A student team is entering a season of ball-throwing matches and needs one robot. It is a wheeled competition robot that gathers foam balls from the floor, carries them in a hopper that telescopes up and down, and throws them at a raised goal. Drivers steer it by radio on flat indoor carpet, among other robots that push and bump it. It has to turn on the spot. Lowering the hopper must let its balls drop to where floor balls are taken in. The team sews and fits the hopper's cloth sides itself, so only the frame that carries them is wanted here.

Repairs happen between matches, with hand tools, and the battery is changed after every match. The rules fix the starting size, the mass, the launch speed, the battery, the control units and the breakers. The size limit applies at the start of a match only.

| Item | Target or limit |
|---|---|
| Number a year | 1 |
| Size at the start | at most 965 long, 711 wide, 1,524 mm high |
| Mass without battery | at most 54.4 kg |
| Balls | foam, 178 mm, 0.18 kg; ten carried |
| Driving speed | at least 2.5 m/s |
| Floor to thrower | at most 3 s a ball |
| Launch speed | at least 10 m/s, never above 12 m/s |
| Hopper travel | at least 200 mm, within 2 s |
| Running time | 0.25 h at 600 W average |
| Battery | sealed lead-acid, 12 V, 18 Ah, 181 x 167 x 76 mm, 5.9 kg |
| Breakers | 120 A main; at most 40 A for each motor |
| Compressed air, if used | stored at up to 8.3 bar, used at up to 4.1 bar |

## Design

**What the rules leave me**

I plan for 59 kg with the battery and 1.8 kg of balls, so 61 kg or about 600 N on the floor. With rubber on carpet the grip is roughly equal to the weight, and 600 N is then the hardest push the robot can make. The worst case for a drive chain is harsher: one wheel is jammed and takes all the torque of its side. Only one robot is built, so every piece I make has to come from sheet, tube and bar, with no moulds or castings.

**A base that turns without hopping**

Four rubber wheels at the corners would be simplest. In this base they would stand 369 mm ahead of and behind the middle, but only 279 mm out to each side. When turning, the sideways scrub has a longer lever than the drive, so the robot would hop or stall. I use six driven wheels of 136 mm: rubber treads in the middle and omni wheels at the ends. The price is that an opponent can swing the ends round more easily.

Each side is a narrow module of two walls of 6 mm plates, 62 mm apart, with the wheels and chains between them. Two 337 W brushed motors drive one 48-tooth gear through 12-tooth pinions, and chains go from 14 to 42 teeth. That makes 12:1. At 5,310 rpm the wheels turn at 442 rpm, or 3.1 m/s. Stall gives 2 x 2.4 x 12 x 0.85 = 49 N m a side, while spinning the wheels takes 600 / 2 x 0.068 = 20 N m. The wheels slip long before the motors stall.

With one wheel jammed, its chain pulls 49 / 0.0425 = 1,150 N. The rear chain hangs 58 mm outside the larger shaft bearing, and the two bearings are 38 mm apart. The larger one therefore sees 1,150 x 96 / 38 = 2.9 kN against a static rating of 3.25 kN. The 17 mm C45 shaft bends at 1,150 x 58 / 482 = 138 MPa. A third bearing outside the sprockets would relieve both, but the model has none. The blow of the spinning motors as a wheel jams isn't in this sum (point 4).

The end axles slide 7 mm in slots, which is more than one chain pitch, and the centre axle slides 2.5 mm. An arm with an idler tightens the front chain further.

**Getting balls up to 1.25 m**

An upright conveyor would be shorter, but it gives the hopper nothing to lean on. I lean the tower at 59 degrees, so the hopper can lie along its front. Six 6 mm polyurethane cords run over grooved pulleys and roll the balls up a 1.5 mm aluminium sheet. The gap from cord to sheet is 156 mm, which squeezes a ball by 22 mm, or by 28 mm over the 6 mm clear ramp at its foot. There is room for two balls abreast: 356 mm between rails 370 mm apart.

At the intake the cords reach down to 137 mm above the floor, 41 mm below the top of a ball. They stand proud of the plastic there, so a floor ball meets cord and not slick pulley. A gearmotor turns the bottom roller at 400 rpm, which moves the cords at 1.34 m/s. A ball rolling on a fixed sheet goes half as fast, so 1,130 mm takes 1.7 s. Ten balls pull back with 1.8 x 9.81 x sin 59 = 15 N. The sheet bears half of that, which leaves about 0.24 N m at the roller. The motor gives 2.1 N m lasting, and the rest is for rolling losses.

Two clear guides narrow both tracks to one, and two balls could wedge there. I face the guides with slide film, so that one ball slips ahead. If a pair still stops, the driver reverses the conveyor.

**Throwing**

Two counter-rotating wheels would throw at their full rim speed. With the pinch where it is, though, a second 200 mm wheel would reach about 610 mm behind the middle, and the robot would be well over 965 mm long. A fixed curved hood takes far less room, at the cost of half the speed. Twin 200 mm wheels on one shaft at 2,300 rpm have a rim speed of 24 m/s, so the ball leaves at 12 m/s at most, less whatever slips. One more 337 W motor at 2:1 can reach 2,650 rpm, and an encoder lets the controller hold 2,300. The controller still has to be programmed to cut the shooter motor and stop the conveyor if the encoder falls silent while the motor is fed, or reads a speed that would throw above 12 m/s.

The gap at the hood is 145 mm, a squeeze of 33 mm. Foam differs from ball to ball, so slots adjust the squeeze from 13 to 37 mm. Clear cheeks 186 mm apart keep the shot straight.

**The telescoping hopper**

Two long rails and two cross bars are welded into a carriage. It slides on two 18 mm rods of 7075-T6 aluminium in four acetal blocks. Rods of 6061 would yield at 275 MPa instead of 500, and so at about 1 kN on the lowered bar instead of 1.8 kN. An arm inside each rail swings forward by 39 degrees to open the hopper.

A motor and screw could lift it, but then it needs end switches, and the arms need motors too. Air cylinders stop at the ends of their strokes. The air system weighs over 4 kg, and I pay that for three simple motions. Carriage and balls weigh less than 7 kg, which asks for at most 7 x 9.81 x sin 58 = 58 N along the slope. The 27 mm cylinder pulls 190 N on its rod side at 4.1 bar, after a tenth for its seals. An arm with its share of the balls, 0.7 kg at 295 mm, would need 0.7 x 9.81 x 0.295 = 2.0 N m even if it lay level, plus about 1 N m for the cylinder's own weight, and its 19 mm cylinder gives 6.6 N m on its shortest lever.

Lowering and opening uses 0.285 l at 5.1 bar absolute, or 1.5 l of free air. The two tanks hold 0.52 x 4.2 = 2.2 l above working pressure. One such move is covered, but on the way back the pressure sags unless the compressor runs.

**Frame, wiring and building order**

The tube is 25 mm square 6061, with 2 mm walls in base, rear rails and struts and 1.5 mm elsewhere. Such walls cave in under a tight bolt, so sleeves or spigots inside the tubes carry the clamping load. Metal plates are laser-cut, and bearing seats are bored or reamed afterwards. Crossed struts hold the tower from behind.

The battery lies flat between the drive motors under a strap, with the motor leads beside it, so it lifts out. The heavy positive lead runs from it through a plug to the main breaker, outside the tower at hand height, and on to the breaker panel. No current returns through the frame. Air tubes and leads follow the rails in ties, with loops where the carriage moves.

The base frame is welded first. The drive modules are built on their outer walls and bolted on, and the tray follows with its controls and air units. The tower is built aside and set on its feet, and then come struts, hopper, wiring and tubes. The tower's near plates slide over the roller bearings by hand, so a roller comes out without a press.

**Check against the brief**

- Number a year: met; no piece needs a mould or casting.
- Starting size: met, at about 941 x 687 x 1,496 mm over its screws. Lowered and open, the hopper reaches about 210 mm further forward.
- Mass: to be tested. Pieces come to about 53 kg and cables and tubes to an estimated 1.3 kg, which leaves less than 0.1 kg, too little for the guards, cloth and thicker slide rods still to come, so weight has to be saved (points 1 and 3). It must be weighed before anything is added. With the battery that is some 60 kg, 1 kg above my plan, which hardly changes the loads.
- Ten balls: the frame carries their weight; the volume is to be tested once the cloth is on.
- Balls dropping to the intake: not shown; the cloth's shape has to be worked out and tried.
- Turning on the spot: met; the end wheels roll sideways, and the middle treads stand directly to the left and right of the turning point.
- Repairs with hand tools: met for taking out rollers; the bearings of wheels, gearboxes and tower shafts are pressed, so these need made-up spares.
- Driving speed: met. At 2.5 m/s a fifth of the stall torque is still there, some 300 N of push.
- Floor to thrower: 1.7 s by calculation; to be tested with real balls.
- Launch speed: to be tested. I estimate 10.6 to 11.9 m/s, close under the ceiling, and the set speed can be trimmed. At the motor's free speed it could be 13.9 m/s, so the limit rests on the controller, and the speed at which it cuts out has to come from these trials. The height of the arc needs trials too.
- Hopper travel: met for the distance, with 250 mm. The time, about 1 s by estimate, depends on the setting of the flow restrictors and is to be tested.
- Running time: missed; by how much is to be tested. 50 A for 0.25 h is 12.5 Ah, and a lead-acid battery gives less than its nominal 18 Ah at that current. Even spread over an hour it gives only some 60%, or 11 Ah, which at 50 A would last 0.22 h at most.
- Battery and breakers: met, with 12 V, 18 Ah and 181 x 167 x 76 mm; 120 A main, at most 40 A a motor.
- Air pressures: met in use, at 4.1 bar. Not shown in store: the switch opens right at 8.3 bar, the relief valve at 8.6 (point 5).
- Control units: the team has to check them against the rules.

Weak spots remain. When lowered, the hopper's bar stands across the intake, so it is lowered only at a standstill. Its rods then yield at about 1.8 kN at the bar, which a collision can exceed. Bent by some 60 mm at that load they store 1,800 x 0.06 / 2 = 54 J, but a like robot at 2.5 m/s can bring 60 x 2.5² / 4 = 94 J, so a spare pair comes to every match until point 3 is settled. The folded arms clear their rails by only 2 mm. Guarding is missed: chains, gears and flywheel are open, so nobody may stand near while the robot is enabled or the flywheel still turns.

Still open; all but points 2 and 3 hold up the robot's release:

1. Guard the chains, gears and flywheel, with only the balls' path left open. The model that follows has no guards. Their shape has to be worked out round the leads and the moving hopper, and their weight and the cloth's have to be worked out and saved elsewhere, first in the tray.
2. Ask the team: the rules fix the battery, so is less than 0.25 h at 600 W enough, as it is changed after every match?
3. Thicken the slide rods to at least 24 mm, as 54 x (24 / 18)² = 96 J, and enlarge their blocks. The rods alone gain some 0.85 kg, which has to be saved elsewhere too.
4. Work out the jam's blow on the larger shaft bearing; above 3.25 kN, add the third one.
5. Program the shooter's cut-out; choose a relief valve that opens by 8.3 bar and a switch that opens lower.

design.py (build123d, millimetres) builds the pieces and their assembly, and ends with product, the parts list, where each made piece names the folder of its shop programs. Its other words: bodies: what moves as one, the first standing still; joins: how the copies of a body hold; joints: a tree, each at 0 in the pose drawn; flexible: thin and springy; loops: pins that close a linkage; couples: gears, screws, belts and cables; rolls: how it runs on the floor; cables: drawn only; order: each copy with the way it comes from, and how far; show: about six seconds of the product at work; along: threaded on before the wire is fixed; yearly: how many are made in a year; spec: the ratings, loads, sizes and flows of such a product; drives: what moves each axis; tools: tool points with their payload. Part 1 of 4:

FILE: design.py
"""Ball-shooting competition robot: six-wheel base, leaning cord conveyor, flywheel shooter and sliding hopper."""

import math
from contextlib import contextmanager

from build123d import *


# ---------------------------------------------------------------- sizes
# Distances across the robot (names ending in _Y) count from its middle plane.
TUBE, WALL = 25, 2
THIN_WALL = 1.5  # front rails, braces, hood bar and hopper
HALF = TUBE / 2
M4_HOLE, M5_HOLE, M6_HOLE, M8_HOLE, AXLE_HOLE = 4.5, 5.5, 6.6, 9, 10.2
ANGLE_LEG, ANGLE_WALL, ANGLE_HOLE = 30, 3, 18
BREAK, LEAD_IN = 0.5, 0.4
SEAT_TIGHT, JOURNAL_TIGHT, SLIP = 0.01, 0.005, 0.02  # pressed bearing seats K7, pressed journals k5, slip fits H7
HEX, HEX_BORE, HEX_MOUTH = 14, 14.1, 17  # shafts drive by their flats
CLIP_GROOVE, CLIP_D, CLIP_T = 12, 23, 1.3  # DIN 6799
CRUSH_D = 8  # a sleeve in each bolted tube lets its M5 bolt be drawn up to 5 N m
SPIGOT_D, SPIGOT_L, SPIGOT_PLAY = 10, TUBE - WALL, 0.2  # spigots reach to a tube's far wall, so that its bolt can't crush it
LONG_SPIGOT_L = TUBE - THIN_WALL
SPIGOT_HOLE, CRUSH_HOLE = SPIGOT_D + SPIGOT_PLAY, CRUSH_D + SPIGOT_PLAY
NPT = (10.29, 0.941)  # 1/8 NPT air ports

# Base frame and tray
BASE_END, BASE_Y, BASE_Z = 455, 232.5, 42.5
CROSS_X = (-125, 341)
FRAME_BOLT_X = (85, 165)
TRAY_BOLT_X, CROSS_BOLT_Y = (-100, 130, 290), 70
TRAY_T, TRAY_Z = 6, BASE_Z - HALF

# Drive modules
PLATE_T = 6
INNER_Y, OUTER_Y = 264, 326
MODULE_W = OUTER_Y - INNER_Y
WHEEL_D, WHEEL_W, WHEEL_Y, WHEELBASE = 136, 25, 266, 369  # this wheelbase takes chains of 148 whole links
AXLE_Z = WHEEL_D / 2
RIM_D, RIM_BORE, WEB_T, LIGHTENING_D = 126, 116, 14, 24
RAIL_END, RAIL_LOW, RAIL_TOP = 232, 10, 80
LEG_SPACER, GUIDE_SPACER, HEEL_SPACER, ARM_SPACER, TIP_SPACER = (110, 62), (212, 60), (217, 32), (290, 35), (453, 70)
ARM_SCREWS = [(148, 58), (145, 20), (162, 20)]
WINDOW, WINDOW_SIZE = (188, 43), (38, 22)
HORN, HORN_R, NOTCH_Z = (66, 195), 15, 155
SPACER_D, HORN_SPACER_D, SPACER_THREAD = 15, 22, 22
STANDOFF_L = INNER_Y - 2 * PLATE_T - BASE_Y - HALF
HUB_L, HUB_PILOT, HUB_BORE_FREE, HUB_FLANGE_D, HUB_FLANGE_T = 58, 34, 34.2, 58, 5
BOLT_CIRCLE = 47.6  # the usual six-hole wheel and sprocket pattern
AXLE_BEARING = (10, 26, 8)  # 6000
SEAT_FLOAT = 0.3  # a hub's chain-side seat is deeper, so that the tight axle clamps only the inner rings
AXLE_SLIDE, AXLE_DROP = (-1, 6), 2.5  # chain take-up: the end axles slide out by more than a pair of links, and the centre one down
AXLE_COLLAR_D, AXLE_STEP = 22, 0.8

# Gearboxes
OUTPUT_Z, GEARBOX_SPACER, GEARBOX_L = 158.5, (40, 100), 33  # this height takes a centre chain of 58 whole links
MOTOR_Y = INNER_Y - 2 * PLATE_T - GEARBOX_L
REGISTER_D, REGISTER_L = 10, 5  # two spigoted spacers hold the bearing seats of both plates in line
END_WASHER_D, END_WASHER_T = 20, 5  # stiff enough to bridge a bore under a tight M6 screw
MODULE, PINION_TEETH, GEAR_TEETH, ROLLER_GEAR_TEETH, SHIFT, BACKLASH = 1.25, 12, 48, 36, 0.4, 0.1
MOTOR_X = MODULE * (PINION_TEETH + GEAR_TEETH) / 2
GEAR_Y, GEAR_W, GEAR_L, GEAR_HUB_D, PINION_W, PINION_HUB_D, PINION_HUB_L = 232, 8, 20, 30, 10, 16, 8
# Flanged bearings F6003, F6001, F6901 and F689: bore, outside, width, flange and its thickness
OUTPUT_BEARING, TAIL_BEARING, BEARING, IDLER_BEARING = (17, 35, 10, 38, 2), (12, 28, 8, 30.5, 2.25), (12, 24, 6, 26.5, 1.5), (9, 17, 5, 19, 1.1)
JOURNAL, RING_D, RING_BORE, SHOULDER_D, END_PLAY = OUTPUT_BEARING[0], 22, 17.5, 20, 0.3
AXLE_SEAT, OUTPUT_SEAT, TAIL_SEAT = (bearing[1] - SEAT_TIGHT for bearing in (AXLE_BEARING, OUTPUT_BEARING, TAIL_BEARING))
SEAT, IDLER_SEAT = (bearing[1] + SLIP for bearing in (BEARING, IDLER_BEARING))  # the tower's plates slide over their bearings by hand
KEY, KEY_L, KEY_SEAT, KEY_HUB = 5, 18, 3, 2.3  # DIN 6885 key: its depths in shaft and hub
MOTOR_KEY, MOTOR_KEY_L, MOTOR_KEY_SEAT, MOTOR_KEY_HUB, MOTOR_KEY_Z = 2, 12, 1.2, 1, 17
SENSOR_Z = OUTPUT_Z - MODULE * (GEAR_TEETH / 2 - SHIFT)
CIM_D, CIM_L, CIM_PILOT, CIM_SCREWS, MOTOR_SHAFT_D, CIM_SHAFT_L = 63.5, 110, 19.05, 50.8, 8, 35.6  # CIM motor face
CIM_THREAD, MOTOR_SCREW_L = (4.83, 0.794), (12.7, 15.9)  # 10-32 UNF

# Chains: ANSI 25
PITCH, ROLLER_D, LINK_H, CHAIN_INSIDE, CHAIN_W, SPROCKET_T, CHAIN_PLAY = 6.35, 3.3, 5.8, 3.18, 7.8, 2.5, 0.2
DRIVE_TEETH, WHEEL_TEETH, SHOOTER_TEETH = 14, 42, 21
CHAIN_STEP, SPROCKET_HUB_D = 11, 21  # a master link passes the next chain by 1.6
CHAIN_Y = {name: WHEEL_Y + WHEEL_W + HUB_FLANGE_T + k * CHAIN_STEP for k, name in enumerate(("centre", "front", "rear"))}
SPROCKET_HUB_L = CHAIN_STEP - SPROCKET_T
OUTPUT_FROM, OUTPUT_TO = MOTOR_Y + 1, CHAIN_Y["rear"] + SPROCKET_T - 1.5
TENSIONER_Y, TENSIONER_T, TENSIONER_REACH, TENSIONER_DROP = 295, 8, 88, 25
IDLER_W = 12
GUIDE_D, GUIDE_BORE = 30, SPACER_D + 0.5  # plastic sleeves carry the long chains' lower runs clear of the spacers

# Tower: s runs up the slope and t toward the rear, from the foot of the front rails
FOOT, SLOPE = (-372, 303), 59
RAIL_Y, DEPTH, TOWER_T, BOLT_PITCH = 197.5, 260, 5, 25
IN_Y, OUT_Y = RAIL_Y - HALF, RAIL_Y + HALF
FRONT_RAIL, REAR_RAIL = (-92.5, 1382), (-42.5, 1087.5)
TIE_S, GUIDE_S, CROSS_S = (-17.5, 520, 1062.5), (32.5, 392.5), (750, 900)
FOOT_PLATE_S, HEAD_PLATE_S = -67.5, 1012.5
TIE_W, TIE_HOLE_PITCH = 30, 23
BRACE_S, HOOD_BRACE_S = (100, 465, 845), 1010
SHEET_T, SHEET_Y, SHEET_TOP, SHEET_TOP_Y, SHEET_PILOT = 1.5, OUT_Y - 2, 1150, 50, 3.3
SHEET_FACE_T = DEPTH - HALF - SHEET_T
RAMP_SCREW_S, SHEET_SCREW_S = (-17.5, 40), (280, 540, 760, 940)
CLEAR_T, RAMP_S = 6, (-185, 55)  # a clear ramp takes the balls from the floor onto the sheet
FUNNEL_S, FUNNEL_Y, FUNNEL_ANGLE = 560, 200, 13.5  # two clear guides lead both tracks to the flywheel
FUNNEL_L, FUNNEL_H, FUNNEL_GAP, FUNNEL_BRACKETS = 460, 100, 4, (220, 420)
FILM_T, FILM_W = 0.25, 75  # on slide film two balls abreast don't wedge: one rolls ahead
ROLLER_T, BOTTOM_S, TOP_S = 59, -120, 1012.5
SHAFT_D, PULLEY_D, PULLEY_W, PULLEY_Y = 15, 66, 48, (39, 87, 135)
ROOT_D, CORD_D, GROOVE_R, GROOVE_FLARE = 50, 6, 3.2, 20
CORD_STRETCH = 0.08  # the cords are welded this much short, which gives each 45 N
INNER_GROOVE_Z = 8  # brings the two inner cords close enough to carry one ball between them
# The bottom cords stand proud on ridges, so that a floor ball meets them and not the slick pulleys
PICK_UP_ROOT_D, RIDGE_D, RIDGE_W, RIDGE_SLOPE, BARREL_D = 58, 65, 8.4, 30, 57
BOTTOM_T = ROLLER_T - (PICK_UP_ROOT_D - ROOT_D) / 2
STACK_Y, ROLLER_SPACER_D, ROLLER_SPACER_BORE = 200, 20, 16.5  # spacers and two clips hold each row of pulleys in line
ROLLER_HALF, ROLLER_WALL, PLUG_L, PLUG_HUB = 190, 3, 15, 14
GEARMOTOR_D, GEARMOTOR_L, GEARMOTOR_PILOT, GEARMOTOR_SCREWS, GEARMOTOR_ANGLE, GEARMOTOR_SHAFT_L = 38, 82, 13, 28, -60, 25
PULLEYS_END_Y = PULLEY_Y[-1] + PULLEY_W

# Shooter
HOOD_S, HOOD_R, HOOD_T, HOOD_W, HOOD_Y, HOOD_WRAP, HOOD_LIP = 1093, 259, 5, 16, 14, 84, 50
HOOD_CENTRE = (HOOD_S, DEPTH - HALF - HOOD_T - HOOD_R)
FLY_AXIS, FLY_D, FLY_W, FLY_RIM_D = (1104, -8), 200, 36, 172  # the tyre squeezes a 178 mm ball by 33 against the hood
FLY_SLOT, FLY_SLOT_ANGLE = (-4, 25), 50  # from 37 mm of squeeze to 13, at the narrowest gap
FLY_HUB_T, FLY_BOSS_D, FLY_BOSS_L, FLY_PILOT_L = 8, 32, 12, 18
FLY_SPROCKET_Y = FLY_W + CHAIN_STEP
# Two clear cheeks carry the funnel on round the hood and keep the shot straight
CHEEK_S, CHEEK_Y, CHEEK_T, CHEEK_R, CHEEK_BRACKET_S = 1011, 93, 4, 150, (1040, 1100)
SHOOTER_MOTOR_T, BRACKET_Y, ENCODER_T = -58, -32, 6
BRACKET_T, BRACKET_W, BRACKET_FOOT, BRACKET_BOLTS, BRACKET_SLIDE, CLINCH_HOLE = 3, 68, 70, (28, 56), 9, 6.4

# Crossed struts
STRUT_TOP_Y, STRUT_LEAN, STRUT_ROD_D, STRUT_BORE = 150, 0.7, 16, 16.5
EYE_R, EYE_W, EYE_BASE, EYE_DROP = 12, 34, 30, 22
STRUT_FOOT_L, STRUT_FOOT_BOLT = 76, 28

# Hopper carriage: c runs up its rods and d toward the rear
CARRIAGE_T, CARRIAGE_SLOPE, STROKE = -47, 58, 250
HOPPER_RAIL, HOPPER_Y, BAR_C = (-95, 1295), 319.5, (-70, 715)
HOPPER_IN_Y = HOPPER_Y - HALF
ROD_D, ROD_BORE, ROD_THREAD = 18, 18.5, 20
BAR_SLEEVE_D, BAR_SLEEVE_HOLE = 14, 14.5  # the sleeve backs the whole head of a rod's M8 screw
BLOCK_L, BLOCK_BOLTS = 50, [(-14, 17), (14, 17), (0, -18)]
ARM_C, ARM_L, ARM_OVER, ARM_REST, ARM_Y = -35, 590, 16, 3.5, 292.5
ANCHOR_C, CYLINDER_Y, PIVOT_D, PIVOT_PLAY = 1140, 270, 10, 0.4
BUSH_D, BUSH_BORE, BUSH_FLANGE_D, BUSH_FLANGE = 18, 14, 22, 1.8
TANG_W, PISTON_L = 10, 12
LIFT_CYLINDER, SWING_CYLINDER = (27, 30, 540, 8), (19, 22, 340, 6.4)  # bore, barrel, barrel length, rod
LUG_BOLT_Y = 20

# Units on the tray: place, and the screw holes in their own coordinates
BATTERY, BATTERY_X, STRAP_T, STRAP_W, STRAP_SLOT = (167, 181, 76), -112, 1.5, 38, (46, 5)
SIDE_STOP_X, REAR_STOP_Y, EAR_T = -40, -40, 4
COMPRESSOR, COMPRESSOR_Z, ISOLATOR_H = (212, -150), 110, 20
COMPRESSOR_FEET = [(x, y) for x in (8, 92) for y in (-52, 52)]
TANK_D, TANK_L, TANK_H, TANKS = 50, 155, 28.5, [(-22, -174), (-22, 174)]
CLAMP_X, CLAMP_BOLT_Y, CLAMP_GAP = 45, 31, 1
UNITS = {
    "Speed controller": ([(x, y) for y in (-50, 106, 28) for x in (120, 180)], [(0, -29), (0, 29)]),
    "Breaker panel": ([(268, -46)], [(-44, 0), (44, 0)]),
    "Robot controller": ([(275, 78)], [(0, -72), (0, 72)]),
    "Radio modem": ([(178, 186)], [(-46, 0), (46, 0)]),
    "Backup battery": ([(279, 198)], [(-40, 0), (40, 0)]),
    "Relay": ([(140, -165)], [(0, -22), (0, 22)]),
    "Valve block": ([(32, 113)], [(-38, 0), (38, 0)]),
    "Regulator": ([(92, -106)], [(-30, 0), (30, 0)]),
}
# The main breaker stands at hand height on the outside of the tower, clear of all that moves
BREAKER, BREAKER_SIZE, BREAKER_EARS = (575, 200), (48, 74), [(-15, -30), (15, 30)]


# ---------------------------------------------------------------- frames and worked-out places
def sin(angle):
    return math.sin(math.radians(angle))


def cos(angle):
    return math.cos(math.radians(angle))


def polar(radius, angle, about=(0, 0)):
    return about[0] + radius * cos(angle), about[1] + radius * sin(angle)


def point(frame, a=0, b=0, c=0):
    return (frame * Pos(a, b, c)).position


def local(frame, spot):
    """The first two coordinates of a point of the product in a frame."""
    return tuple((frame.inverse() * Pos(spot)).position)[:2]


def both(spots):
    """Spots and their mirror images in x."""
    return [(k * x, y) for x, y in spots for k in (1, -1)]


def pair(middle):
    return middle - BOLT_PITCH / 2, middle + BOLT_PITCH / 2


def pitch_radius(teeth):
    return PITCH / 2 / sin(180 / teeth)


X, Y, Z = Vector(1, 0, 0), Vector(0, 1, 0), Vector(0, 0, 1)
BASE = Rot(90, 0, 0)
TOWER = Plane((FOOT[0], 0, FOOT[1]), x_dir=(cos(SLOPE), 0, sin(SLOPE)), z_dir=(0, 1, 0)).location
CARRIAGE = TOWER * Pos(0, CARRIAGE_T) * Rot(0, 0, SLOPE - CARRIAGE_SLOPE)
ARM = CARRIAGE * Pos(ARM_C, 0) * Rot(0, 0, -ARM_REST)
HOOD_END = TOWER * Pos(*HOOD_CENTRE) * Rot(0, 0, 90 - HOOD_WRAP) * Pos(HOOD_R + HOOD_T, -HALF)
ACROSS = Rot(0, -90, 0)

KNEE = local(CARRIAGE, point(ARM, ARM_L))
SWING_CLOSED = math.dist(KNEE, (ANCHOR_C, 0))
SWING_AXIS = CARRIAGE * Pos(ANCHOR_C, 0) * Rot(0, 0, math.degrees(math.atan2(KNEE[1], KNEE[0] - ANCHOR_C)))
SWING = math.degrees(math.acos(((ANCHOR_C - ARM_C) ** 2 + ARM_L**2 - (SWING_CLOSED + STROKE) ** 2) / (2 * (ANCHOR_C - ARM_C) * ARM_L))) - ARM_REST
BARREL_SWING = math.ceil(math.degrees(math.asin(ARM_L * sin(ARM_REST + SWING) / (SWING_CLOSED + STROKE)) - math.asin(ARM_L * sin(ARM_REST) / SWING_CLOSED)))
LIFT_PIN = local(CARRIAGE, point(TOWER, CROSS_S[0], ANGLE_HOLE - HALF))
LIFT_AXIS = CARRIAGE * Pos(*LIFT_PIN) * Rot(0, 0, 180)
LIFT_REACH = LIFT_PIN[0] - BAR_C[0]
GEARMOTOR = polar(MODULE * (PINION_TEETH + ROLLER_GEAR_TEETH) / 2, GEARMOTOR_ANGLE, (BOTTOM_S, BOTTOM_T))
IDLER = polar(TENSIONER_REACH, 180 + TENSIONER_DROP, (-HORN[0], HORN[1]))
SIX_HOLES = [polar(BOLT_CIRCLE / 2, 30 + 60 * k) for k in range(6)]

STRUT_ROD_S = pair(TIE_S[2])[1]
STRUT_FRAME = Pos(point(TOWER, STRUT_ROD_S, DEPTH)) * Rot(0, STRUT_LEAN, 0)
STRUT_H = (STRUT_FRAME.position.Z - BASE_Z - HALF - TOWER_T) / cos(STRUT_LEAN) - EYE_DROP
STRUT_FOOT_X = point(STRUT_FRAME, 0, 0, -EYE_DROP - STRUT_H).X
SPLAY = math.degrees(math.atan((STRUT_TOP_Y + BASE_Y) / STRUT_H))
FOOT_BEVEL = math.degrees(math.atan(sin(STRUT_LEAN) / cos(STRUT_LEAN) / cos(SPLAY)))
STRUT_L, STRUT_CROSS, STRUT_GAP = STRUT_H / cos(SPLAY), BASE_Y / sin(SPLAY), HALF / sin(2 * SPLAY)
# each end: where the saw crosses the axis, mitre, bevel
STRUT_CUTS = {
    "long": ((0, SPLAY, -FOOT_BEVEL), (STRUT_L, SPLAY, 0)),
    "lower": ((0, -SPLAY, -FOOT_BEVEL), (STRUT_CROSS - STRUT_GAP, 90 - 2 * SPLAY, 0)),
    "upper": ((STRUT_CROSS + STRUT_GAP, 90 - 2 * SPLAY, 0), (STRUT_L, -SPLAY, 0)),
}


# ---------------------------------------------------------------- sketches and features that pieces share
def outline(corners):
    """A face through corners (x, y, radius)."""
    ends = []
    for k, (x, y, r) in enumerate(corners):
        here = Vector(x, y)
        back, on = ((Vector(*corners[j % len(corners)][:2]) - here).normalized() for j in (k - 1, k + 1))
        half = back.get_angle(on) / 2
        run = r * cos(half) / sin(half)
        ends.append((here + back * run, here + (back + on).normalized() * (r / sin(half) - r), here + on * run))
    edges = []
    for (a, b, c), (d, _, _) in zip(ends, ends[1:] + ends[:1]):
        if (a - c).length > 1e-6:
            edges.append(Edge.make_three_point_arc(a, b, c))
        if (c - d).length > 1e-6:
            edges.append(Edge.make_line(c, d))
    return upright(Face(Wire(edges)))


def upright(face):
    return face if face.normal_at().Z > 0 else -face


def symmetric(half):
    """Corners of the right half, from the bottom up, completed by the left half."""
    return half + [(-x, y, r) for x, y, r in reversed(half) if x]


def wrap(wheels):
    """The edges of a band laid anticlockwise round wheels (x, y, radius); a negative radius presses from outside."""
    runs = []
    for (x0, y0, r0), (x1, y1, r1) in zip(wheels, wheels[1:] + wheels[:1]):
        out = math.degrees(math.atan2(y1 - y0, x1 - x0) - math.acos((r0 - r1) / math.hypot(x1 - x0, y1 - y0)))
        runs.append((out, polar(r0, out, (x0, y0)), polar(r1, out, (x1, y1))))
    edges = []
    for k, (x, y, r) in enumerate(wheels):
        (came, _, a), (goes, b, c) = runs[k - 1], runs[k]
        turn = (goes - came) % 360 if r > 0 else -((came - goes) % 360)
        edges += [Edge.make_three_point_arc(a, polar(r, came + turn / 2, (x, y)), b), Edge.make_line(b, c)]
    return edges


def lobes(wheels):
    return upright(Face(Wire(wrap(wheels))))


def holes(spots, d):
    """Round holes in the sketch that is open."""
    with Locations(*spots):
        Circle(d / 2, mode=Mode.SUBTRACT)


def sprocket_face(teeth):
    """ANSI 25 teeth: round roller seats, straight flanks and flat tips."""
    seat, step, tip = ROLLER_D / 2 + 0.05, 360 / teeth, pitch_radius(teeth) + 1.5
    edges = []
    for k in range(teeth):
        a, roller = k * step, polar(pitch_radius(teeth), k * step)
        start, low, end = (polar(seat, a + 180 + turn, roller) for turn in (60, 0, -60))
        before, after, further = (polar(tip, a + step * share) for share in (-0.42, 0.42, 0.58))
        edges += [Edge.make_line(before, start), Edge.make_three_point_arc(start, low, end), Edge.make_line(end, after), Edge.make_line(after, further)]
    return upright(Face(Wire(edges)))


def gear_face(teeth, shift):
    """Involute teeth of 20 degrees, one of them on +x."""
    pitch = MODULE * teeth / 2
    base, tip, root = pitch * cos(20), pitch + MODULE * (1 + shift), pitch - MODULE * (1.25 - shift)
    involute = lambda r: math.sqrt(max(r * r / base**2 - 1, 0)) - math.acos(min(base / r, 1))
    thick = MODULE * (math.pi / 2 + 2 * shift * sin(20) / cos(20)) - BACKLASH
    half = lambda r: math.degrees(thick / 2 / pitch + involute(pitch) - involute(r))
    radii, step, edges = (root, (root + tip) / 2, tip), 360 / teeth, []
    for k in range(teeth):
        up, down = ([polar(r, k * step + way * half(r)) for r in radii] for way in (-1, 1))
        edges += [Edge.make_three_point_arc(*up), Edge.make_line(up[2], down[2]), Edge.make_three_point_arc(*down[::-1]),
                  Edge.make_line(down[0], polar(root, (k + 1) * step - half(root)))]
    return upright(Face(Wire(edges)))


def turned(profile):
    """The half section (radius, z) of a round piece, ready to revolve about z."""
    return Plane.XZ * Face(Wire.make_polygon(profile))


def post(x, y, z, d, high, mode=Mode.ADD, along=(0, 0, 1)):
    """A round boss or pocket that starts at a point, in the part that is open."""
    with Locations(Plane((x, y, z), z_dir=along)):
        Cylinder(d / 2, high, align=(Align.CENTER, Align.CENTER, Align.MIN), mode=mode)


def slab(x, y, z, long, wide, high, mode=Mode.ADD):
    """A block that stands on a point, in the part that is open."""
    with Locations((x, y, z)):
        Box(long, wide, high, align=(Align.CENTER, Align.CENTER, Align.MIN), mode=mode)


def drill(spots, d):
    """Holes along z through the part that is open."""
    with Locations(*spots):
        Hole(d / 2)


def lead_in(piece, *diameters):
    """Chamfers both mouths of the seats of these diameters."""
    chamfer([edge for edge in piece.edges().filter_by(GeomType.CIRCLE) if any(abs(2 * edge.radius - d) < 0.005 for d in diameters)], LEAD_IN)


def hexagon(across):
    """Two of its flats face along y."""
    return Face(Wire.make_polygon([polar(across / 2 / cos(30), 60 * k) for k in range(6)]))


def hex_bore(length, both_ends=True):
    """A broached hexagon with a lead-in, through the part that is open."""
    add(Solid.extrude(hexagon(HEX_BORE), (0, 0, length)), mode=Mode.SUBTRACT)
    for z, along in ((0, 1), (length, -1))[:1 + both_ends]:
        with Locations(Plane((0, 0, z), z_dir=(0, 0, along))):
            Cone(HEX_MOUTH / 2, HEX / 2 - 1, (HEX_MOUTH - HEX) / 2 + 1, align=(Align.CENTER, Align.CENTER, Align.MIN), mode=Mode.SUBTRACT)


def tube(start, end, across=(), upright_holes=(), pilots=(), spigots=(), sleeved=((), ()), wall=WALL):
    """Square tube along x. across: holes (x, y, d) along z; upright_holes: (x, d) along y; pilots: in the -y wall; spigots: (x, bolt hole, d in the +z wall);
    sleeved: M5 bolts along z at (x, y) and along y at x, whose crush sleeves go in through the +z and the +y wall."""
    with BuildPart() as piece:
        with BuildSketch(Plane.YZ.offset(start)):
            Rectangle(TUBE, TUBE)
            Rectangle(TUBE - 2 * wall, TUBE - 2 * wall, mode=Mode.SUBTRACT)
        extrude(amount=end - start)
        for x, y, d in across:
            drill([(x, y)], d)
        for spots, depth in ((upright_holes, TUBE), (pilots, wall)):
            for x, d in spots:
                post(x, -HALF, 0, d, depth, Mode.SUBTRACT, (0, 1, 0))
        for x, bolt, d in spigots:
            drill([(x, 0)], bolt)
            post(x, 0, 0, d, HALF, Mode.SUBTRACT)
        for spot, along in [((x, y, 0), Z) for x, y in sleeved[0]] + [((x, 0, 0), Y) for x in sleeved[1]]:
            post(*spot, CRUSH_HOLE, HALF, Mode.SUBTRACT, along)
            post(*spot, M5_HOLE, HALF, Mode.SUBTRACT, -along)
    return piece.part


def sleeve(d, bore, length):
    with BuildPart() as piece:
        with BuildSketch():
            Circle(d / 2)
            Circle(bore / 2, mode=Mode.SUBTRACT)
        extrude(amount=length)
    return piece.part


def tapped_spacer(d, length):
    with BuildPart() as piece:
        post(0, 0, 0, d, length)
        chamfer(piece.edges().filter_by(GeomType.CIRCLE), BREAK)
        Hole(2.5)
        for z in (0, length - SPACER_THREAD):
            post(0, 0, z, 6, SPACER_THREAD, Mode.SUBTRACT)
    return piece.part


def tapped_rod(d, length, thread, pitch):
    with BuildPart() as piece:
        post(0, 0, 0, d, length)
        for z, way in ((0, 1), (length, -1)):
            post(0, 0, z, thread - pitch, ROD_THREAD + 3 * pitch, Mode.SUBTRACT, (0, 0, way))
            post(0, 0, z, thread, ROD_THREAD, Mode.SUBTRACT, (0, 0, way))
    return piece.part


# ---------------------------------------------------------------- base frame
HOOD_BOLT = local(TOWER, point(HOOD_END, -ANGLE_HOLE))
CHEEK_BOLT_Y, HOOD_BAR_BOLT_Y = CHEEK_Y + CHEEK_T + ANGLE_HOLE, IN_Y - ANGLE_HOLE
SLEEVED = {
    "Base tube": ([], [STRUT_FOOT_X + k * STRUT_FOOT_BOLT for k in (1, -1)]),
    "Front rail": ([(s, 0) for middle in (FOOT_PLATE_S, HEAD_PLATE_S, *TIE_S, *GUIDE_S) for s in pair(middle)] + [HOOD_BOLT], [s for middle in CROSS_S for s in pair(middle)]),
    "Rear rail": ([(s, 0) for middle in TIE_S for s in pair(middle)], []),
    "Hood brace": ([], [HOOD_Y, -HOOD_Y]),
    "Hood bar": (both([(HOOD_Y, 0), (CHEEK_BOLT_Y, 0), (HOOD_BAR_BOLT_Y, 0)]), []),
    "Lower bar": (both([(LUG_BOLT_Y, 0)]), []),
}


def make_crush_sleeve():
    return sleeve(CRUSH_D, M5_HOLE, SPIGOT_L)


def make_long_crush_sleeve():  # for the thin tubes
    return sleeve(CRUSH_D, M5_HOLE, LONG_SPIGOT_L)


def make_base_tube():
    return tube(-BASE_END, BASE_END, upright_holes=[(x, M5_HOLE) for x in TRAY_BOLT_X], spigots=[(k * x, M6_HOLE, SPIGOT_HOLE) for x in FRAME_BOLT_X for k in (1, -1)], sleeved=SLEEVED["Base tube"])


def make_cross_tube():
    return tube(HALF - BASE_Y, BASE_Y - HALF, upright_holes=[(k * CROSS_BOLT_Y, M5_HOLE) for k in (1, -1)])


BATTERY_REAR_X = BATTERY_X + BATTERY[0]
STRAP_SLOT_AT = (BATTERY_REAR_X + STRAP_SLOT[1] / 2, 0)
TRAY_BOLTS = [(x, k * y) for row, y in ((TRAY_BOLT_X, BASE_Y), (CROSS_X, CROSS_BOLT_Y)) for x in row for k in (1, -1)]
STOPS = [(Vector(SIDE_STOP_X, k * BATTERY[1] / 2), k * Y) for k in (1, -1)] + [(Vector(BATTERY_REAR_X, REAR_STOP_Y), X)]
STOP_BOLTS = [tuple(spot + out * ANGLE_HOLE)[:2] for spot, out in STOPS]
ISOLATORS = [(COMPRESSOR[0] + x, COMPRESSOR[1] + y) for x, y in COMPRESSOR_FEET]
CLAMPS = [(x + k * CLAMP_X, y) for x, y in TANKS for k in (1, -1)]
CLAMP_BOLTS = [(x, y + k * CLAMP_BOLT_Y) for x, y in CLAMPS for k in (1, -1)]
UNIT_SCREWS = [(x + a, y + b) for spots, ears in UNITS.values() for x, y in spots for a, b in ears]


def make_tray():
    with BuildPart() as tray:
        with BuildSketch():
            with Locations((sum(CROSS_X) / 2, 0)):
                RectangleRounded(CROSS_X[1] - CROSS_X[0] + TUBE, 2 * BASE_Y + TUBE, 8)
            with Locations(STRAP_SLOT_AT):
                SlotOverall(*STRAP_SLOT, rotation=90, mode=Mode.SUBTRACT)
            holes(TRAY_BOLTS + STOP_BOLTS + ISOLATORS + CLAMP_BOLTS, M5_HOLE)
            holes(UNIT_SCREWS, M4_HOLE)
        extrude(amount=TRAY_T)
    return tray.part


def bent(path, thick, radius):
    """The section of a strip that lies to the left of a path of right-angled corners."""
    left = [(Vector(*b) - Vector(*a)).normalized().rotate(Axis.Z, 90) for a, b in zip(path, path[1:])]
    near, far = [(*path[0], 0)], [(*tuple(Vector(*path[0]) + left[0] * thick)[:2], 0)]
    for corner, a, b in zip(path[1:], left, left[1:]):
        outside = a.cross(b).Z > 0
        near.append((*corner, radius + thick * outside))
        far.append((*tuple(Vector(*corner) + (a + b) * thick)[:2], radius + thick * (not outside)))
    return outline(near + [(*path[-1], 0), (*tuple(Vector(*path[-1]) + left[-1] * thick)[:2], 0)] + far[::-1])


def make_angle_bracket():
    with BuildPart() as bracket:
        with BuildSketch(Plane.XY.offset(-HALF)):
            Rectangle(ANGLE_LEG, ANGLE_WALL, align=Align.MIN)
            Rectangle(ANGLE_WALL, ANGLE_LEG, align=Align.MIN)
        extrude(amount=TUBE)
        post(ANGLE_HOLE, 0, 0, M5_HOLE, ANGLE_WALL, Mode.SUBTRACT, (0, 1, 0))
        post(0, ANGLE_HOLE, 0, M5_HOLE, ANGLE_WALL, Mode.SUBTRACT, (1, 0, 0))
    return bracket.part


# ---------------------------------------------------------------- drive modules
CENTRE_SLOT = Pos(0, AXLE_Z - AXLE_DROP / 2) * SlotCenterToCenter(AXLE_DROP, AXLE_HOLE, rotation=90)


def make_side_rail():
    with BuildPart() as rail:
        with BuildSketch():
            add(outline(symmetric([(55, 42, 30), (105, RAIL_LOW, 30), (RAIL_END, RAIL_LOW, 12), (RAIL_END, RAIL_TOP, 22)])))
            add(CENTRE_SLOT, mode=Mode.SUBTRACT)
            holes(both([LEG_SPACER, GUIDE_SPACER, HEEL_SPACER] + [(x, BASE_Z) for x in FRAME_BOLT_X]), M6_HOLE)
            holes(both(ARM_SCREWS), M5_HOLE)
            with Locations(*both([WINDOW])):
                SlotOverall(*WINDOW_SIZE, rotation=90, mode=Mode.SUBTRACT)
        extrude(amount=PLATE_T)
    return rail.part


def make_wheel_arm():
    tip, top = TIP_SPACER[0] + 15, TIP_SPACER[1] + 15
    with BuildPart() as arm:
        with BuildSketch():
            add(outline([(134, RAIL_LOW, 6), (235, RAIL_LOW, 60), (322, 17, 60), (400, 45, 60), (tip, 57, 14), (tip, top, 14),
                         (362, top, 25), (312, 52, 25), (236, 52, 8), (221, 72, 10), (134, 72, 6)]))
            with Locations((WHEELBASE + sum(AXLE_SLIDE) / 2, AXLE_Z)):
                SlotCenterToCenter(AXLE_SLIDE[1] - AXLE_SLIDE[0], AXLE_HOLE, mode=Mode.SUBTRACT)
            holes([GUIDE_SPACER, HEEL_SPACER, ARM_SPACER, TIP_SPACER, (FRAME_BOLT_X[1], BASE_Z)], M6_HOLE)
            holes(ARM_SCREWS, 5)
            with Locations(WINDOW):
                SlotOverall(*WINDOW_SIZE, rotation=90, mode=Mode.SUBTRACT)
        extrude(amount=PLATE_T)
    return arm.part


def make_horn_plate():
    with BuildPart() as plate:
        with BuildSketch():
            add(lobes([(0, AXLE_Z, -37), (52, 62, 10), (*LEG_SPACER, 14), (66, 134, -20), (*HORN, HORN_R), (0, NOTCH_Z, -14),
                       (-HORN[0], HORN[1], HORN_R), (-66, 134, -20), (-LEG_SPACER[0], LEG_SPACER[1], 14), (-52, 62, 10)]))
            holes(both([LEG_SPACER, HORN]), M6_HOLE)
            holes(both([(62, 90)]), M5_HOLE)
        extrude(amount=PLATE_T)
    return plate.part


def make_gear_plate():
    with BuildPart() as plate:
        with BuildSketch():
            add(lobes([(FRAME_BOLT_X[0], BASE_Z, 12), (*LEG_SPACER, 14), (70, 134, -20), (*HORN, HORN_R), (0, 210, -25),
                       (-HORN[0], HORN[1], HORN_R), (-70, 134, -20), (-LEG_SPACER[0], LEG_SPACER[1], 14), (-FRAME_BOLT_X[0], BASE_Z, 12), (0, 16, -30)]))
            add(CENTRE_SLOT, mode=Mode.SUBTRACT)
            holes([(0, OUTPUT_Z)], OUTPUT_SEAT)
            holes(both([HORN]), REGISTER_D)
            holes(both([LEG_SPACER, (FRAME_BOLT_X[0], BASE_Z)]), M6_HOLE)
            holes(both([GEARBOX_SPACER]), 6)
        extrude(amount=PLATE_T)
        lead_in(plate, OUTPUT_SEAT, REGISTER_D)
    return plate.part


CIM_SEAT = CIM_PILOT + 0.03
MOTOR_SCREWS = both([(MOTOR_X, OUTPUT_Z + k * CIM_SCREWS / 2) for k in (1, -1)])


def make_motor_plate():
    with BuildPart() as plate:
        with BuildSketch():
            add(outline(symmetric([(HORN[0] + 12, GEARBOX_SPACER[1] - 10, 8), (HORN[0] + 12, HORN[1] + 12, 12)])))
            holes([(0, OUTPUT_Z)], TAIL_SEAT)
            holes(both([(MOTOR_X, OUTPUT_Z)]), CIM_SEAT)
            holes(both([HORN]), REGISTER_D)
            holes(MOTOR_SCREWS, M5_HOLE)
            holes(both([GEARBOX_SPACER]), M6_HOLE)
            holes([(0, SENSOR_Z)], 8)
        extrude(amount=PLATE_T)
        lead_in(plate, TAIL_SEAT, CIM_SEAT, REGISTER_D)
    return plate.part


def make_module_spacer():
    return tapped_spacer(SPACER_D, MODULE_W)


def make_horn_spacer():
    return tapped_spacer(HORN_SPACER_D, MODULE_W)


def make_tensioner_post():
    return sleeve(HORN_SPACER_D, 6, TENSIONER_Y - INNER_Y)


def make_tensioner_sleeve():
    return sleeve(HORN_SPACER_D, M6_HOLE, OUTER_Y - TENSIONER_Y - TENSIONER_T)


def make_gearbox_spacer():
    return sleeve(SPACER_D, M6_HOLE, GEARBOX_L)


def spigot(length):
    return [(SPIGOT_D / 2 - 0.3, -length), (SPIGOT_D / 2, 0.3 - length), (SPIGOT_D / 2, 0), (SPACER_D / 2, 0)]


STANDOFF_OUTSIDE = spigot(SPIGOT_L) + [(SPACER_D / 2, STANDOFF_L)]


def bored(profile, bore):
    """A round piece with that outside and a plain bore."""
    with BuildPart() as piece:
        revolve(turned([(bore / 2, profile[0][1])] + profile + [(bore / 2, profile[-1][1])]), Axis.Z)
    return piece.part


def make_standoff():
    return bored(STANDOFF_OUTSIDE, M6_HOLE)


def mirrored(half, length):
    """The profile of a round piece from that of its first half."""
    return half + [(r, length - z) for r, z in reversed(half)]


REGISTER_R = (REGISTER_D - SLIP) / 2
PILOT_SPACER_OUTSIDE = mirrored([(REGISTER_R - BREAK, -REGISTER_L), (REGISTER_R, BREAK - REGISTER_L), (REGISTER_R, 0), (SPACER_D / 2, 0)], GEARBOX_L)


def make_pilot_spacer():
    return bored(PILOT_SPACER_OUTSIDE, M6_HOLE)


AXLE_SLEEVE_L = HUB_L - 2 * AXLE_BEARING[2]
AXLE_SLEEVE_OUTSIDE = mirrored([(SPACER_D / 2, 0), (SPACER_D / 2, AXLE_SLEEVE_L / 2 - 2), (AXLE_COLLAR_D / 2, AXLE_SLEEVE_L / 2 - 2)], AXLE_SLEEVE_L)
AXLE_MOUTH = AXLE_HOLE + 2 * LEAD_IN


def make_axle_sleeve():
    """Its collar keeps it on the axis of the hub's bore until the bolt is through."""
    with BuildPart() as piece:
        revolve(turned(AXLE_SLEEVE_OUTSIDE + mirrored([(AXLE_MOUTH / 2, 0), (AXLE_HOLE / 2, LEAD_IN)], AXLE_SLEEVE_L)[::-1]), Axis.Z)
    return piece.part


def axle_spacer_profile(length):
    """The wide end bridges the axle's slot, and the step bears on the bearing's inner ring."""
    return [(AXLE_COLLAR_D / 2, 0), (AXLE_COLLAR_D / 2, length - AXLE_STEP), (SPACER_D / 2, length - AXLE_STEP), (SPACER_D / 2, length)]


def make_axle_washer():
    return bored(axle_spacer_profile(WHEEL_Y - INNER_Y), AXLE_HOLE)


def make_axle_collar():
    return bored(axle_spacer_profile(OUTER_Y + PLATE_T - WHEEL_Y - HUB_L), AXLE_HOLE)


def make_tensioner_arm():
    with BuildPart() as arm:
        with BuildSketch():
            add(lobes([(-22, 0, 12), (TENSIONER_REACH, 0, 13)]))
            with Locations((-8, 0)):
                SlotCenterToCenter(28, M6_HOLE, mode=Mode.SUBTRACT)
            holes([(TENSIONER_REACH, 0)], M6_HOLE)
        extrude(amount=TENSIONER_T)
    return arm.part


def make_chain_guide():
    return sleeve(GUIDE_D, GUIDE_BORE, MODULE_W - 2 * END_PLAY)


PILOT_R = HUB_PILOT / 2 - 0.05
HUB_OUTSIDE = [(PILOT_R - BREAK, 0), (PILOT_R, BREAK), (PILOT_R, WHEEL_W), (HUB_FLANGE_D / 2, WHEEL_W), (HUB_FLANGE_D / 2, WHEEL_W + HUB_FLANGE_T),
               (PILOT_R, WHEEL_W + HUB_FLANGE_T), (PILOT_R, HUB_L - BREAK), (PILOT_R - BREAK, HUB_L)]
HUB_BORE = AXLE_COLLAR_D + 0.5


def hub_seat(depth):
    return [(AXLE_SEAT / 2 + BREAK, 0), (AXLE_SEAT / 2, BREAK), (AXLE_SEAT / 2, depth), (HUB_BORE / 2, depth)]


HUB_SEAT = hub_seat(AXLE_BEARING[2])
FLOATING_SEAT = [(r, HUB_L - z) for r, z in hub_seat(AXLE_BEARING[2] + SEAT_FLOAT)]


def make_wheel_hub():
    with BuildPart() as hub:
        revolve(turned(HUB_OUTSIDE + FLOATING_SEAT + HUB_SEAT[::-1]), Axis.Z)
        drill(SIX_HOLES, M5_HOLE)
    return hub.part


def make_hub_ring():
    with BuildPart() as ring:
        add(sleeve(HUB_FLANGE_D, HUB_BORE_FREE, CHAIN_STEP))
        drill(SIX_HOLES, M5_HOLE)
    return ring.part


WHEEL_INSIDE = [(RIM_BORE / 2, WHEEL_W), (RIM_BORE / 2, WEB_T), (HUB_PILOT / 2 + BREAK, WEB_T), (HUB_PILOT / 2, WEB_T - BREAK), (HUB_PILOT / 2, 0)]


def make_centre_wheel():
    with BuildPart() as wheel:
        revolve(turned([(RIM_D / 2, 0), (RIM_D / 2, WHEEL_W)] + WHEEL_INSIDE), Axis.Z)
        drill(SIX_HOLES, 5)
        drill([polar(42, 60 * k) for k in range(6)], LIGHTENING_D)
    return wheel.part


def make_wheel_sprocket():
    with BuildPart() as sprocket:
        with BuildSketch():
            add(sprocket_face(WHEEL_TEETH))
            holes([(0, 0)], HUB_BORE_FREE)
            holes(SIX_HOLES, M5_HOLE)
        extrude(amount=SPROCKET_T)
    return sprocket.part


def make_drive_sprocket():
    with BuildPart() as sprocket:
        post(0, 0, 0, SPROCKET_HUB_D, SPROCKET_HUB_L)
        extrude(Pos(0, 0, SPROCKET_HUB_L) * sprocket_face(DRIVE_TEETH), amount=SPROCKET_T)
        hex_bore(CHAIN_STEP, both_ends=False)
    return sprocket.part


JOURNAL_R, TAIL_R = (JOURNAL - SLIP) / 2, (TAIL_BEARING[0] - SLIP) / 2
GEAR_BEARING_Y, TAIL_BEARING_Y = INNER_Y - PLATE_T - OUTPUT_BEARING[4], MOTOR_Y + PLATE_T + TAIL_BEARING[4]
OUTPUT_L, COLLAR_FROM, COLLAR_TO = OUTPUT_TO - OUTPUT_FROM, TAIL_BEARING_Y + END_PLAY - OUTPUT_FROM, GEAR_Y - OUTPUT_FROM
OUTPUT_OUTSIDE = [(TAIL_R - BREAK, 0), (TAIL_R, BREAK), (TAIL_R, COLLAR_FROM), (SHOULDER_D / 2 - 2, COLLAR_FROM), (SHOULDER_D / 2, COLLAR_FROM + 2), (SHOULDER_D / 2, COLLAR_TO),
                  (JOURNAL_R, COLLAR_TO), (JOURNAL_R, OUTPUT_L - 1), (JOURNAL_R - 1, OUTPUT_L)]
KEY_Z, HEX_FROM, END_THREAD = COLLAR_TO + GEAR_L / 2, CHAIN_Y["centre"] - SPROCKET_HUB_L - 1 - OUTPUT_FROM, 16


def key_shape(size, length):
    return Solid.extrude((Plane.YZ * SlotOverall(length, size, rotation=90)).face(), (size, 0, 0))


KEY_SHAPE, MOTOR_KEY_SHAPE = key_shape(KEY, KEY_L), key_shape(MOTOR_KEY, MOTOR_KEY_L)
KEY_PLACE, MOTOR_KEY_PLACE = Pos(JOURNAL / 2 - KEY_SEAT, 0, KEY_Z), Pos(MOTOR_SHAFT_D / 2 - MOTOR_KEY_SEAT, 0, MOTOR_KEY_Z)


def make_output_shaft():
    with BuildPart() as shaft:
        revolve(turned([(0, 0)] + OUTPUT_OUTSIDE + [(0, OUTPUT_L)]), Axis.Z)
        post(0, 0, OUTPUT_L, 5, END_THREAD + 3, Mode.SUBTRACT, (0, 0, -1))
        post(0, 0, OUTPUT_L, 6, END_THREAD, Mode.SUBTRACT, (0, 0, -1))
        with BuildSketch(Plane.XY.offset(HEX_FROM)):
            Circle(JOURNAL)
            add(hexagon(HEX), mode=Mode.SUBTRACT)
        extrude(amount=OUTPUT_L, mode=Mode.SUBTRACT)
        add(KEY_PLACE * KEY_SHAPE, mode=Mode.SUBTRACT)
    return shaft.part


KEYWAY_W, KEYWAY_TO = KEY + 0.05, JOURNAL / 2 + KEY_HUB  # DIN 6885, sliding fit D10


def make_drive_gear():
    with BuildPart() as gear:
        extrude(gear_face(GEAR_TEETH, -SHIFT), amount=GEAR_W)
        post(0, 0, 0, GEAR_HUB_D, GEAR_L)
        Hole(JOURNAL / 2)
        lead_in(gear, JOURNAL)
        slab(KEYWAY_TO / 2, 0, 0, KEYWAY_TO, KEYWAY_W, GEAR_L, Mode.SUBTRACT)
    return gear.part


def make_end_washer():
    return sleeve(END_WASHER_D, M6_HOLE, END_WASHER_T)


def make_gear_ring():
    return sleeve(RING_D, RING_BORE, GEAR_BEARING_Y - GEAR_Y - GEAR_L)


def make_shaft_sleeve():
    return sleeve(RING_D, RING_BORE, CHAIN_Y["centre"] - SPROCKET_HUB_L - GEAR_BEARING_Y - OUTPUT_BEARING[2])


# ---------------------------------------------------------------- tower
PAD = BOLT_PITCH - 0.5


def make_front_rail():
    return tube(*FRONT_RAIL, sleeved=SLEEVED["Front rail"], wall=THIN_WALL)


def make_rear_rail():
    return tube(*REAR_RAIL, pilots=[(s, SHEET_PILOT) for s in RAMP_SCREW_S + SHEET_SCREW_S], sleeved=SLEEVED["Rear rail"])


def make_tower_brace():
    return tube(-IN_Y, IN_Y, wall=THIN_WALL)


def make_hood_brace():
    return tube(-IN_Y, IN_Y, sleeved=SLEEVED["Hood brace"], wall=THIN_WALL)


def make_hood_bar():
    return tube(-IN_Y, IN_Y, sleeved=SLEEVED["Hood bar"], wall=THIN_WALL)


def on_funnel(along, out):
    """(s, y) of a point along a guide's inner face and out from it."""
    return polar(out, 90 - FUNNEL_ANGLE, polar(along, -FUNNEL_ANGLE, (FUNNEL_S, FUNNEL_Y)))


FUNNEL_FEET = [on_funnel(along, CLEAR_T + ANGLE_HOLE) for along in FUNNEL_BRACKETS]
CHEEK_FEET = [(s, CHEEK_BOLT_Y) for s in CHEEK_BRACKET_S]
CHEEK_BOLTS = [(s, SHEET_FACE_T - ANGLE_HOLE) for s in CHEEK_BRACKET_S] + [HOOD_BOLT]


def make_back_sheet():
    notch = HOOD_Y + HOOD_W / 2 + 1
    with BuildPart() as sheet:
        with BuildSketch():
            add(outline(symmetric([(SHEET_Y, REAR_RAIL[0], 3), (SHEET_Y, REAR_RAIL[1], 3), (SHEET_TOP_Y, SHEET_TOP, 3), (notch, SHEET_TOP, 3), (notch, HOOD_BRACE_S - 15, 2)])))
            holes(both([(RAIL_Y, s) for s in RAMP_SCREW_S + SHEET_SCREW_S]), M4_HOLE)
            holes(both([(y, s) for s, y in FUNNEL_FEET + CHEEK_FEET]), M5_HOLE)
        extrude(amount=SHEET_T)
    return sheet.part


def make_intake_ramp():
    with BuildPart() as ramp:
        with BuildSketch():
            add(outline(symmetric([(SHEET_Y, s, 8) for s in RAMP_S])))
            holes(both([(RAIL_Y, s) for s in RAMP_SCREW_S]), M5_HOLE)
        extrude(amount=CLEAR_T)
    return ramp.part


def make_funnel_guide():
    with BuildPart() as guide:
        with BuildSketch():
            with Locations((FUNNEL_L / 2, FUNNEL_GAP + FUNNEL_H / 2)):
                RectangleRounded(FUNNEL_L, FUNNEL_H, 8)
            holes([(along, ANGLE_HOLE) for along in FUNNEL_BRACKETS], M5_HOLE)
        extrude(amount=CLEAR_T)
    return guide.part


def make_hood_cheek():
    def edge(r):
        """Up the sheet, round the hood's centre and along its lip."""
        lip = polar(HOOD_LIP, -HOOD_WRAP, polar(r, 90 - HOOD_WRAP, HOOD_CENTRE))
        return [(CHEEK_S, HOOD_CENTRE[1] + r, 6), (*polar(r / cos(HOOD_WRAP / 2), 90 - HOOD_WRAP / 2, HOOD_CENTRE), r), (*lip, 6)]

    with BuildPart() as cheek:
        with BuildSketch():
            add(outline(edge(CHEEK_R) + edge(HOOD_R)[::-1]))
            holes(CHEEK_BOLTS, M5_HOLE)
        extrude(amount=CHEEK_T)
    return cheek.part


BREAKER_BOLTS = [(BREAKER[0] + s, BREAKER[1] + t) for s, t in BREAKER_EARS]


def make_breaker_plate():
    (low, high), (s, t), (long, wide) = pair(TIE_S[1]), BREAKER, (size / 2 - 6 for size in BREAKER_SIZE)
    with BuildPart() as plate:
        with BuildSketch():
            add(lobes([(low, DEPTH, 12), (s - long, t - wide, 8), (s + long, t - wide, 8), (s + long, t + wide, 8), (high, DEPTH, 12)]))
            holes([(low, DEPTH), (high, DEPTH)], M5_HOLE)
            holes(BREAKER_BOLTS, M4_HOLE)
        extrude(amount=TOWER_T)
    return plate.part


def make_tie_plate():
    with BuildPart() as plate:
        with BuildSketch():
            add(outline(symmetric([(PAD, -HALF, 3), (PAD, HALF, 3), (TIE_W / 2, 22, 6), (TIE_W / 2, DEPTH - 22, 6), (PAD, DEPTH - HALF, 3), (PAD, DEPTH + HALF, 3)])))
            holes([(s, t) for s in pair(0) for t in (0, DEPTH)], M5_HOLE)
            row = [ROLLER_T + k * TIE_HOLE_PITCH for k in (-1, 0, 1, 2)]
            holes([(0, t) for t in row if t != ROLLER_T] + [(0, DEPTH - t) for t in row], IDLER_BEARING[1])
            holes([(0, ROLLER_T)], IDLER_SEAT)
        extrude(amount=TOWER_T)
        lead_in(plate, IDLER_SEAT)
    return plate.part


def make_head_plate():
    with BuildPart() as plate:
        with BuildSketch():
            add(lobes([(HEAD_PLATE_S - PAD + 3, 3 - HALF, 3), (HEAD_PLATE_S + PAD - 3, 3 - HALF, 3), (TOP_S, ROLLER_T, 22), (HEAD_PLATE_S - PAD + 12, 32, 12)]))
            holes([(s, 0) for s in pair(HEAD_PLATE_S)], M5_HOLE)
            holes([(TOP_S, ROLLER_T)], SEAT)
        extrude(amount=TOWER_T)
        lead_in(plate, SEAT)
    return plate.part


GEARMOTOR_BOLTS = [polar(GEARMOTOR_SCREWS / 2, GEARMOTOR_ANGLE + k * 90, GEARMOTOR) for k in (1, -1)]

def make_roller_plate():
    with BuildPart() as plate:
        with BuildSketch():
            add(lobes([(FOOT_PLATE_S - PAD + 3, 3 - HALF, 3), (FOOT_PLATE_S + PAD - 3, 3 - HALF, 3), (FOOT_PLATE_S + PAD - 6, 8, 6),
                       (BOTTOM_S, BOTTOM_T, 21), (*GEARMOTOR, 23)]))
            holes([(s, 0) for s in pair(FOOT_PLATE_S)], M5_HOLE)
            holes([(BOTTOM_S, BOTTOM_T)], SEAT)
            holes([GEARMOTOR], GEARMOTOR_PILOT)
            holes(GEARMOTOR_BOLTS, M4_HOLE)
        extrude(amount=TOWER_T)
        lead_in(plate, SEAT)
    return plate.part


def make_tower_foot():
    low, high = (local(BASE, point(TOWER, s, DEPTH)) for s in pair(TIE_S[0]))
    rear, front = ((-x, BASE_Z) for x in FRAME_BOLT_X)
    with BuildPart() as foot:
        with BuildSketch():
            add(lobes([(*front, 12), (CROSS_X[0] - 13, 58, -10), (CROSS_X[0] + 13, 58, -10), (*rear, 12), (*high, 12), (*low, 12)]))
            holes([low, high], M5_HOLE)
            holes([front, rear], M6_HOLE)
        extrude(amount=TOWER_T)
    return foot.part


CYLINDER_BOLTS = [(0, k * (TANG_W / 2 + ANGLE_HOLE)) for k in (1, -1)]
SHOOTER_BOLTS = [(0, BRACKET_Y + y) for y in BRACKET_BOLTS]


def cross_plate(middle_holes=(), slots=()):
    with BuildPart() as plate:
        with BuildSketch():
            RectangleRounded(2 * BOLT_PITCH, 2 * OUT_Y, 3)
            holes([*((s, k * RAIL_Y) for s in pair(0) for k in (1, -1)), *middle_holes], M5_HOLE)
            for spot in slots:
                with Locations(spot):
                    SlotCenterToCenter(2 * BRACKET_SLIDE, M5_HOLE, mode=Mode.SUBTRACT)
        extrude(amount=TOWER_T)
    return plate.part


def make_cylinder_plate():
    return cross_plate(CYLINDER_BOLTS)


def make_shooter_plate():
    """The motor's bracket slides in its slots to tension the chain; the screws are turned from behind, between the cords."""
    return cross_plate(slots=SHOOTER_BOLTS)


# ---------------------------------------------------------------- conveyor
def bearing_y(wall_y, bearing):
    """Where a shaft's shoulder meets a bearing whose flange floats inside a wall wall_y from the middle."""
    return wall_y - bearing[4] - END_PLAY


def shaft_profile(wall_y, bearing, bar):
    shoulder, r = bearing_y(wall_y, bearing), (bearing[0] + JOURNAL_TIGHT) / 2
    end, face = shoulder + bearing[2], bearing[0] / 2 + 1
    half = [(bar / 2, shoulder - (bar / 2 - face)), (face, shoulder), (r, shoulder), (r, end - BREAK), (r - BREAK, end)]
    return [(r, -z) for r, z in reversed(half)] + half


FLY_WALL_Y, OVER_CORNERS = IN_Y - TOWER_T, HEX + 3
ROLLER_SHAFT, IDLER_SHAFT, FLY_SHAFT = shaft_profile(OUT_Y, BEARING, OVER_CORNERS), shaft_profile(OUT_Y, IDLER_BEARING, SHAFT_D), shaft_profile(FLY_WALL_Y, BEARING, OVER_CORNERS)
SHAFT_BORE, CLIP_GROOVE_W = SHAFT_D + 0.03, CLIP_T + 0.05
# Clip grooves: side, and the distance of the inner wall from the middle
ROLLER_CLIPS = [(k, STACK_Y + END_PLAY) for k in (1, -1)]
FLY_CLIPS = [(k, y + FLY_HUB_T + FLY_BOSS_L + END_PLAY) for k, y in ((1, FLY_W), (-1, FLY_SPROCKET_Y + SPROCKET_T))]


def hex_shaft(profile, clips):
    with BuildPart() as shaft:
        revolve(turned([(0, profile[0][1])] + profile + [(0, profile[-1][1])]), Axis.Z)
        extrude(hexagon(HEX), amount=profile[-1][1], both=True, mode=Mode.INTERSECT)
        for k, y in clips:
            with BuildSketch(Plane.XY.offset(k * y)):
                Circle(HEX)
                Circle(CLIP_GROOVE / 2, mode=Mode.SUBTRACT)
            extrude(amount=k * CLIP_GROOVE_W, mode=Mode.SUBTRACT)
    return shaft.part


def make_roller_shaft():
    return hex_shaft(ROLLER_SHAFT, ROLLER_CLIPS)


def make_flywheel_shaft():
    return hex_shaft(FLY_SHAFT, FLY_CLIPS)


def make_idler_shaft():
    with BuildPart() as shaft:
        revolve(turned([(0, IDLER_SHAFT[0][1])] + IDLER_SHAFT + [(0, IDLER_SHAFT[-1][1])]), Axis.Z)
    return shaft.part


DRUM = mirrored([(PULLEY_D / 2 - BREAK, 0), (PULLEY_D / 2, BREAK)], PULLEY_W)


def ridged_drum(middle):
    """A barrel with a ridge for the cord; a slope that finds no room runs out at the face."""
    rise = sin(RIDGE_SLOPE) / cos(RIDGE_SLOPE)

    def end(room):
        land, run = room - RIDGE_W / 2, (RIDGE_D - BARREL_D) / 2 / rise
        foot = [(BARREL_D / 2 - BREAK, 0), (BARREL_D / 2, BREAK), (BARREL_D / 2, land - run)] if land > run else [(RIDGE_D / 2 - land * rise, 0)]
        return foot + [(RIDGE_D / 2, land)]

    return end(middle) + [(r, PULLEY_W - z) for r, z in reversed(end(PULLEY_W - middle))]


def grooved_pulley(outside, root, middle):
    floor = root / 2 + GROOVE_R - GROOVE_R / sin(GROOVE_FLARE)
    mouth = (PULLEY_D - floor) * sin(GROOVE_FLARE) / cos(GROOVE_FLARE)
    with BuildPart() as pulley:
        revolve(turned([(0, 0)] + outside + [(0, PULLEY_W)]), Axis.Z)
        revolve(Plane.XZ * outline([(floor, middle, GROOVE_R), (PULLEY_D, middle - mouth, 0), (PULLEY_D, middle + mouth, 0)]), Axis.Z, mode=Mode.SUBTRACT)
        hex_bore(PULLEY_W)
    return pulley.part


def make_pulley():
    return grooved_pulley(DRUM, ROOT_D, PULLEY_W / 2)


def make_inner_pulley():
    return grooved_pulley(DRUM, ROOT_D, INNER_GROOVE_Z)


def make_intake_pulley():
    return grooved_pulley(ridged_drum(PULLEY_W / 2), PICK_UP_ROOT_D, PULLEY_W / 2)


def make_inner_intake_pulley():
    return grooved_pulley(ridged_drum(INNER_GROOVE_Z), PICK_UP_ROOT_D, INNER_GROOVE_Z)


def make_centre_spacer():
    return sleeve(ROLLER_SPACER_D, ROLLER_SPACER_BORE, 2 * PULLEY_Y[0])


def make_end_spacer():
    return sleeve(ROLLER_SPACER_D, ROLLER_SPACER_BORE, STACK_Y - PULLEYS_END_Y)


def make_middle_roller():
    return sleeve(ROOT_D, ROOT_D - 2 * ROLLER_WALL, 2 * ROLLER_HALF)


PLUG_R = ROOT_D / 2 - ROLLER_WALL - 0.1
PLUG_OUTSIDE = [(PLUG_R - BREAK, 0), (PLUG_R, BREAK), (PLUG_R, PLUG_L), (ROOT_D / 2, PLUG_L), (ROOT_D / 2, PLUG_L + PLUG_HUB)]


def make_roller_plug():
    with BuildPart() as plug:
        revolve(turned([(SHAFT_BORE / 2 + BREAK, 0)] + PLUG_OUTSIDE + [(SHAFT_BORE / 2, PLUG_L + PLUG_HUB), (SHAFT_BORE / 2, BREAK)]), Axis.Z)
        post(0, 0, PLUG_L + PLUG_HUB / 2, 6, ROOT_D / 2, Mode.SUBTRACT, (1, 0, 0))
    return plug.part


ROLLER_GEAR_HUB_D, ROLLER_GEAR_HUB = 28, STACK_Y - PULLEYS_END_Y - GEAR_W


def make_roller_gear():
    with BuildPart() as gear:
        post(0, 0, 0, ROLLER_GEAR_HUB_D, ROLLER_GEAR_HUB)
        extrude(Pos(0, 0, ROLLER_GEAR_HUB) * gear_face(ROLLER_GEAR_TEETH, -SHIFT), amount=GEAR_W)
        hex_bore(ROLLER_GEAR_HUB + GEAR_W, both_ends=False)
    return gear.part
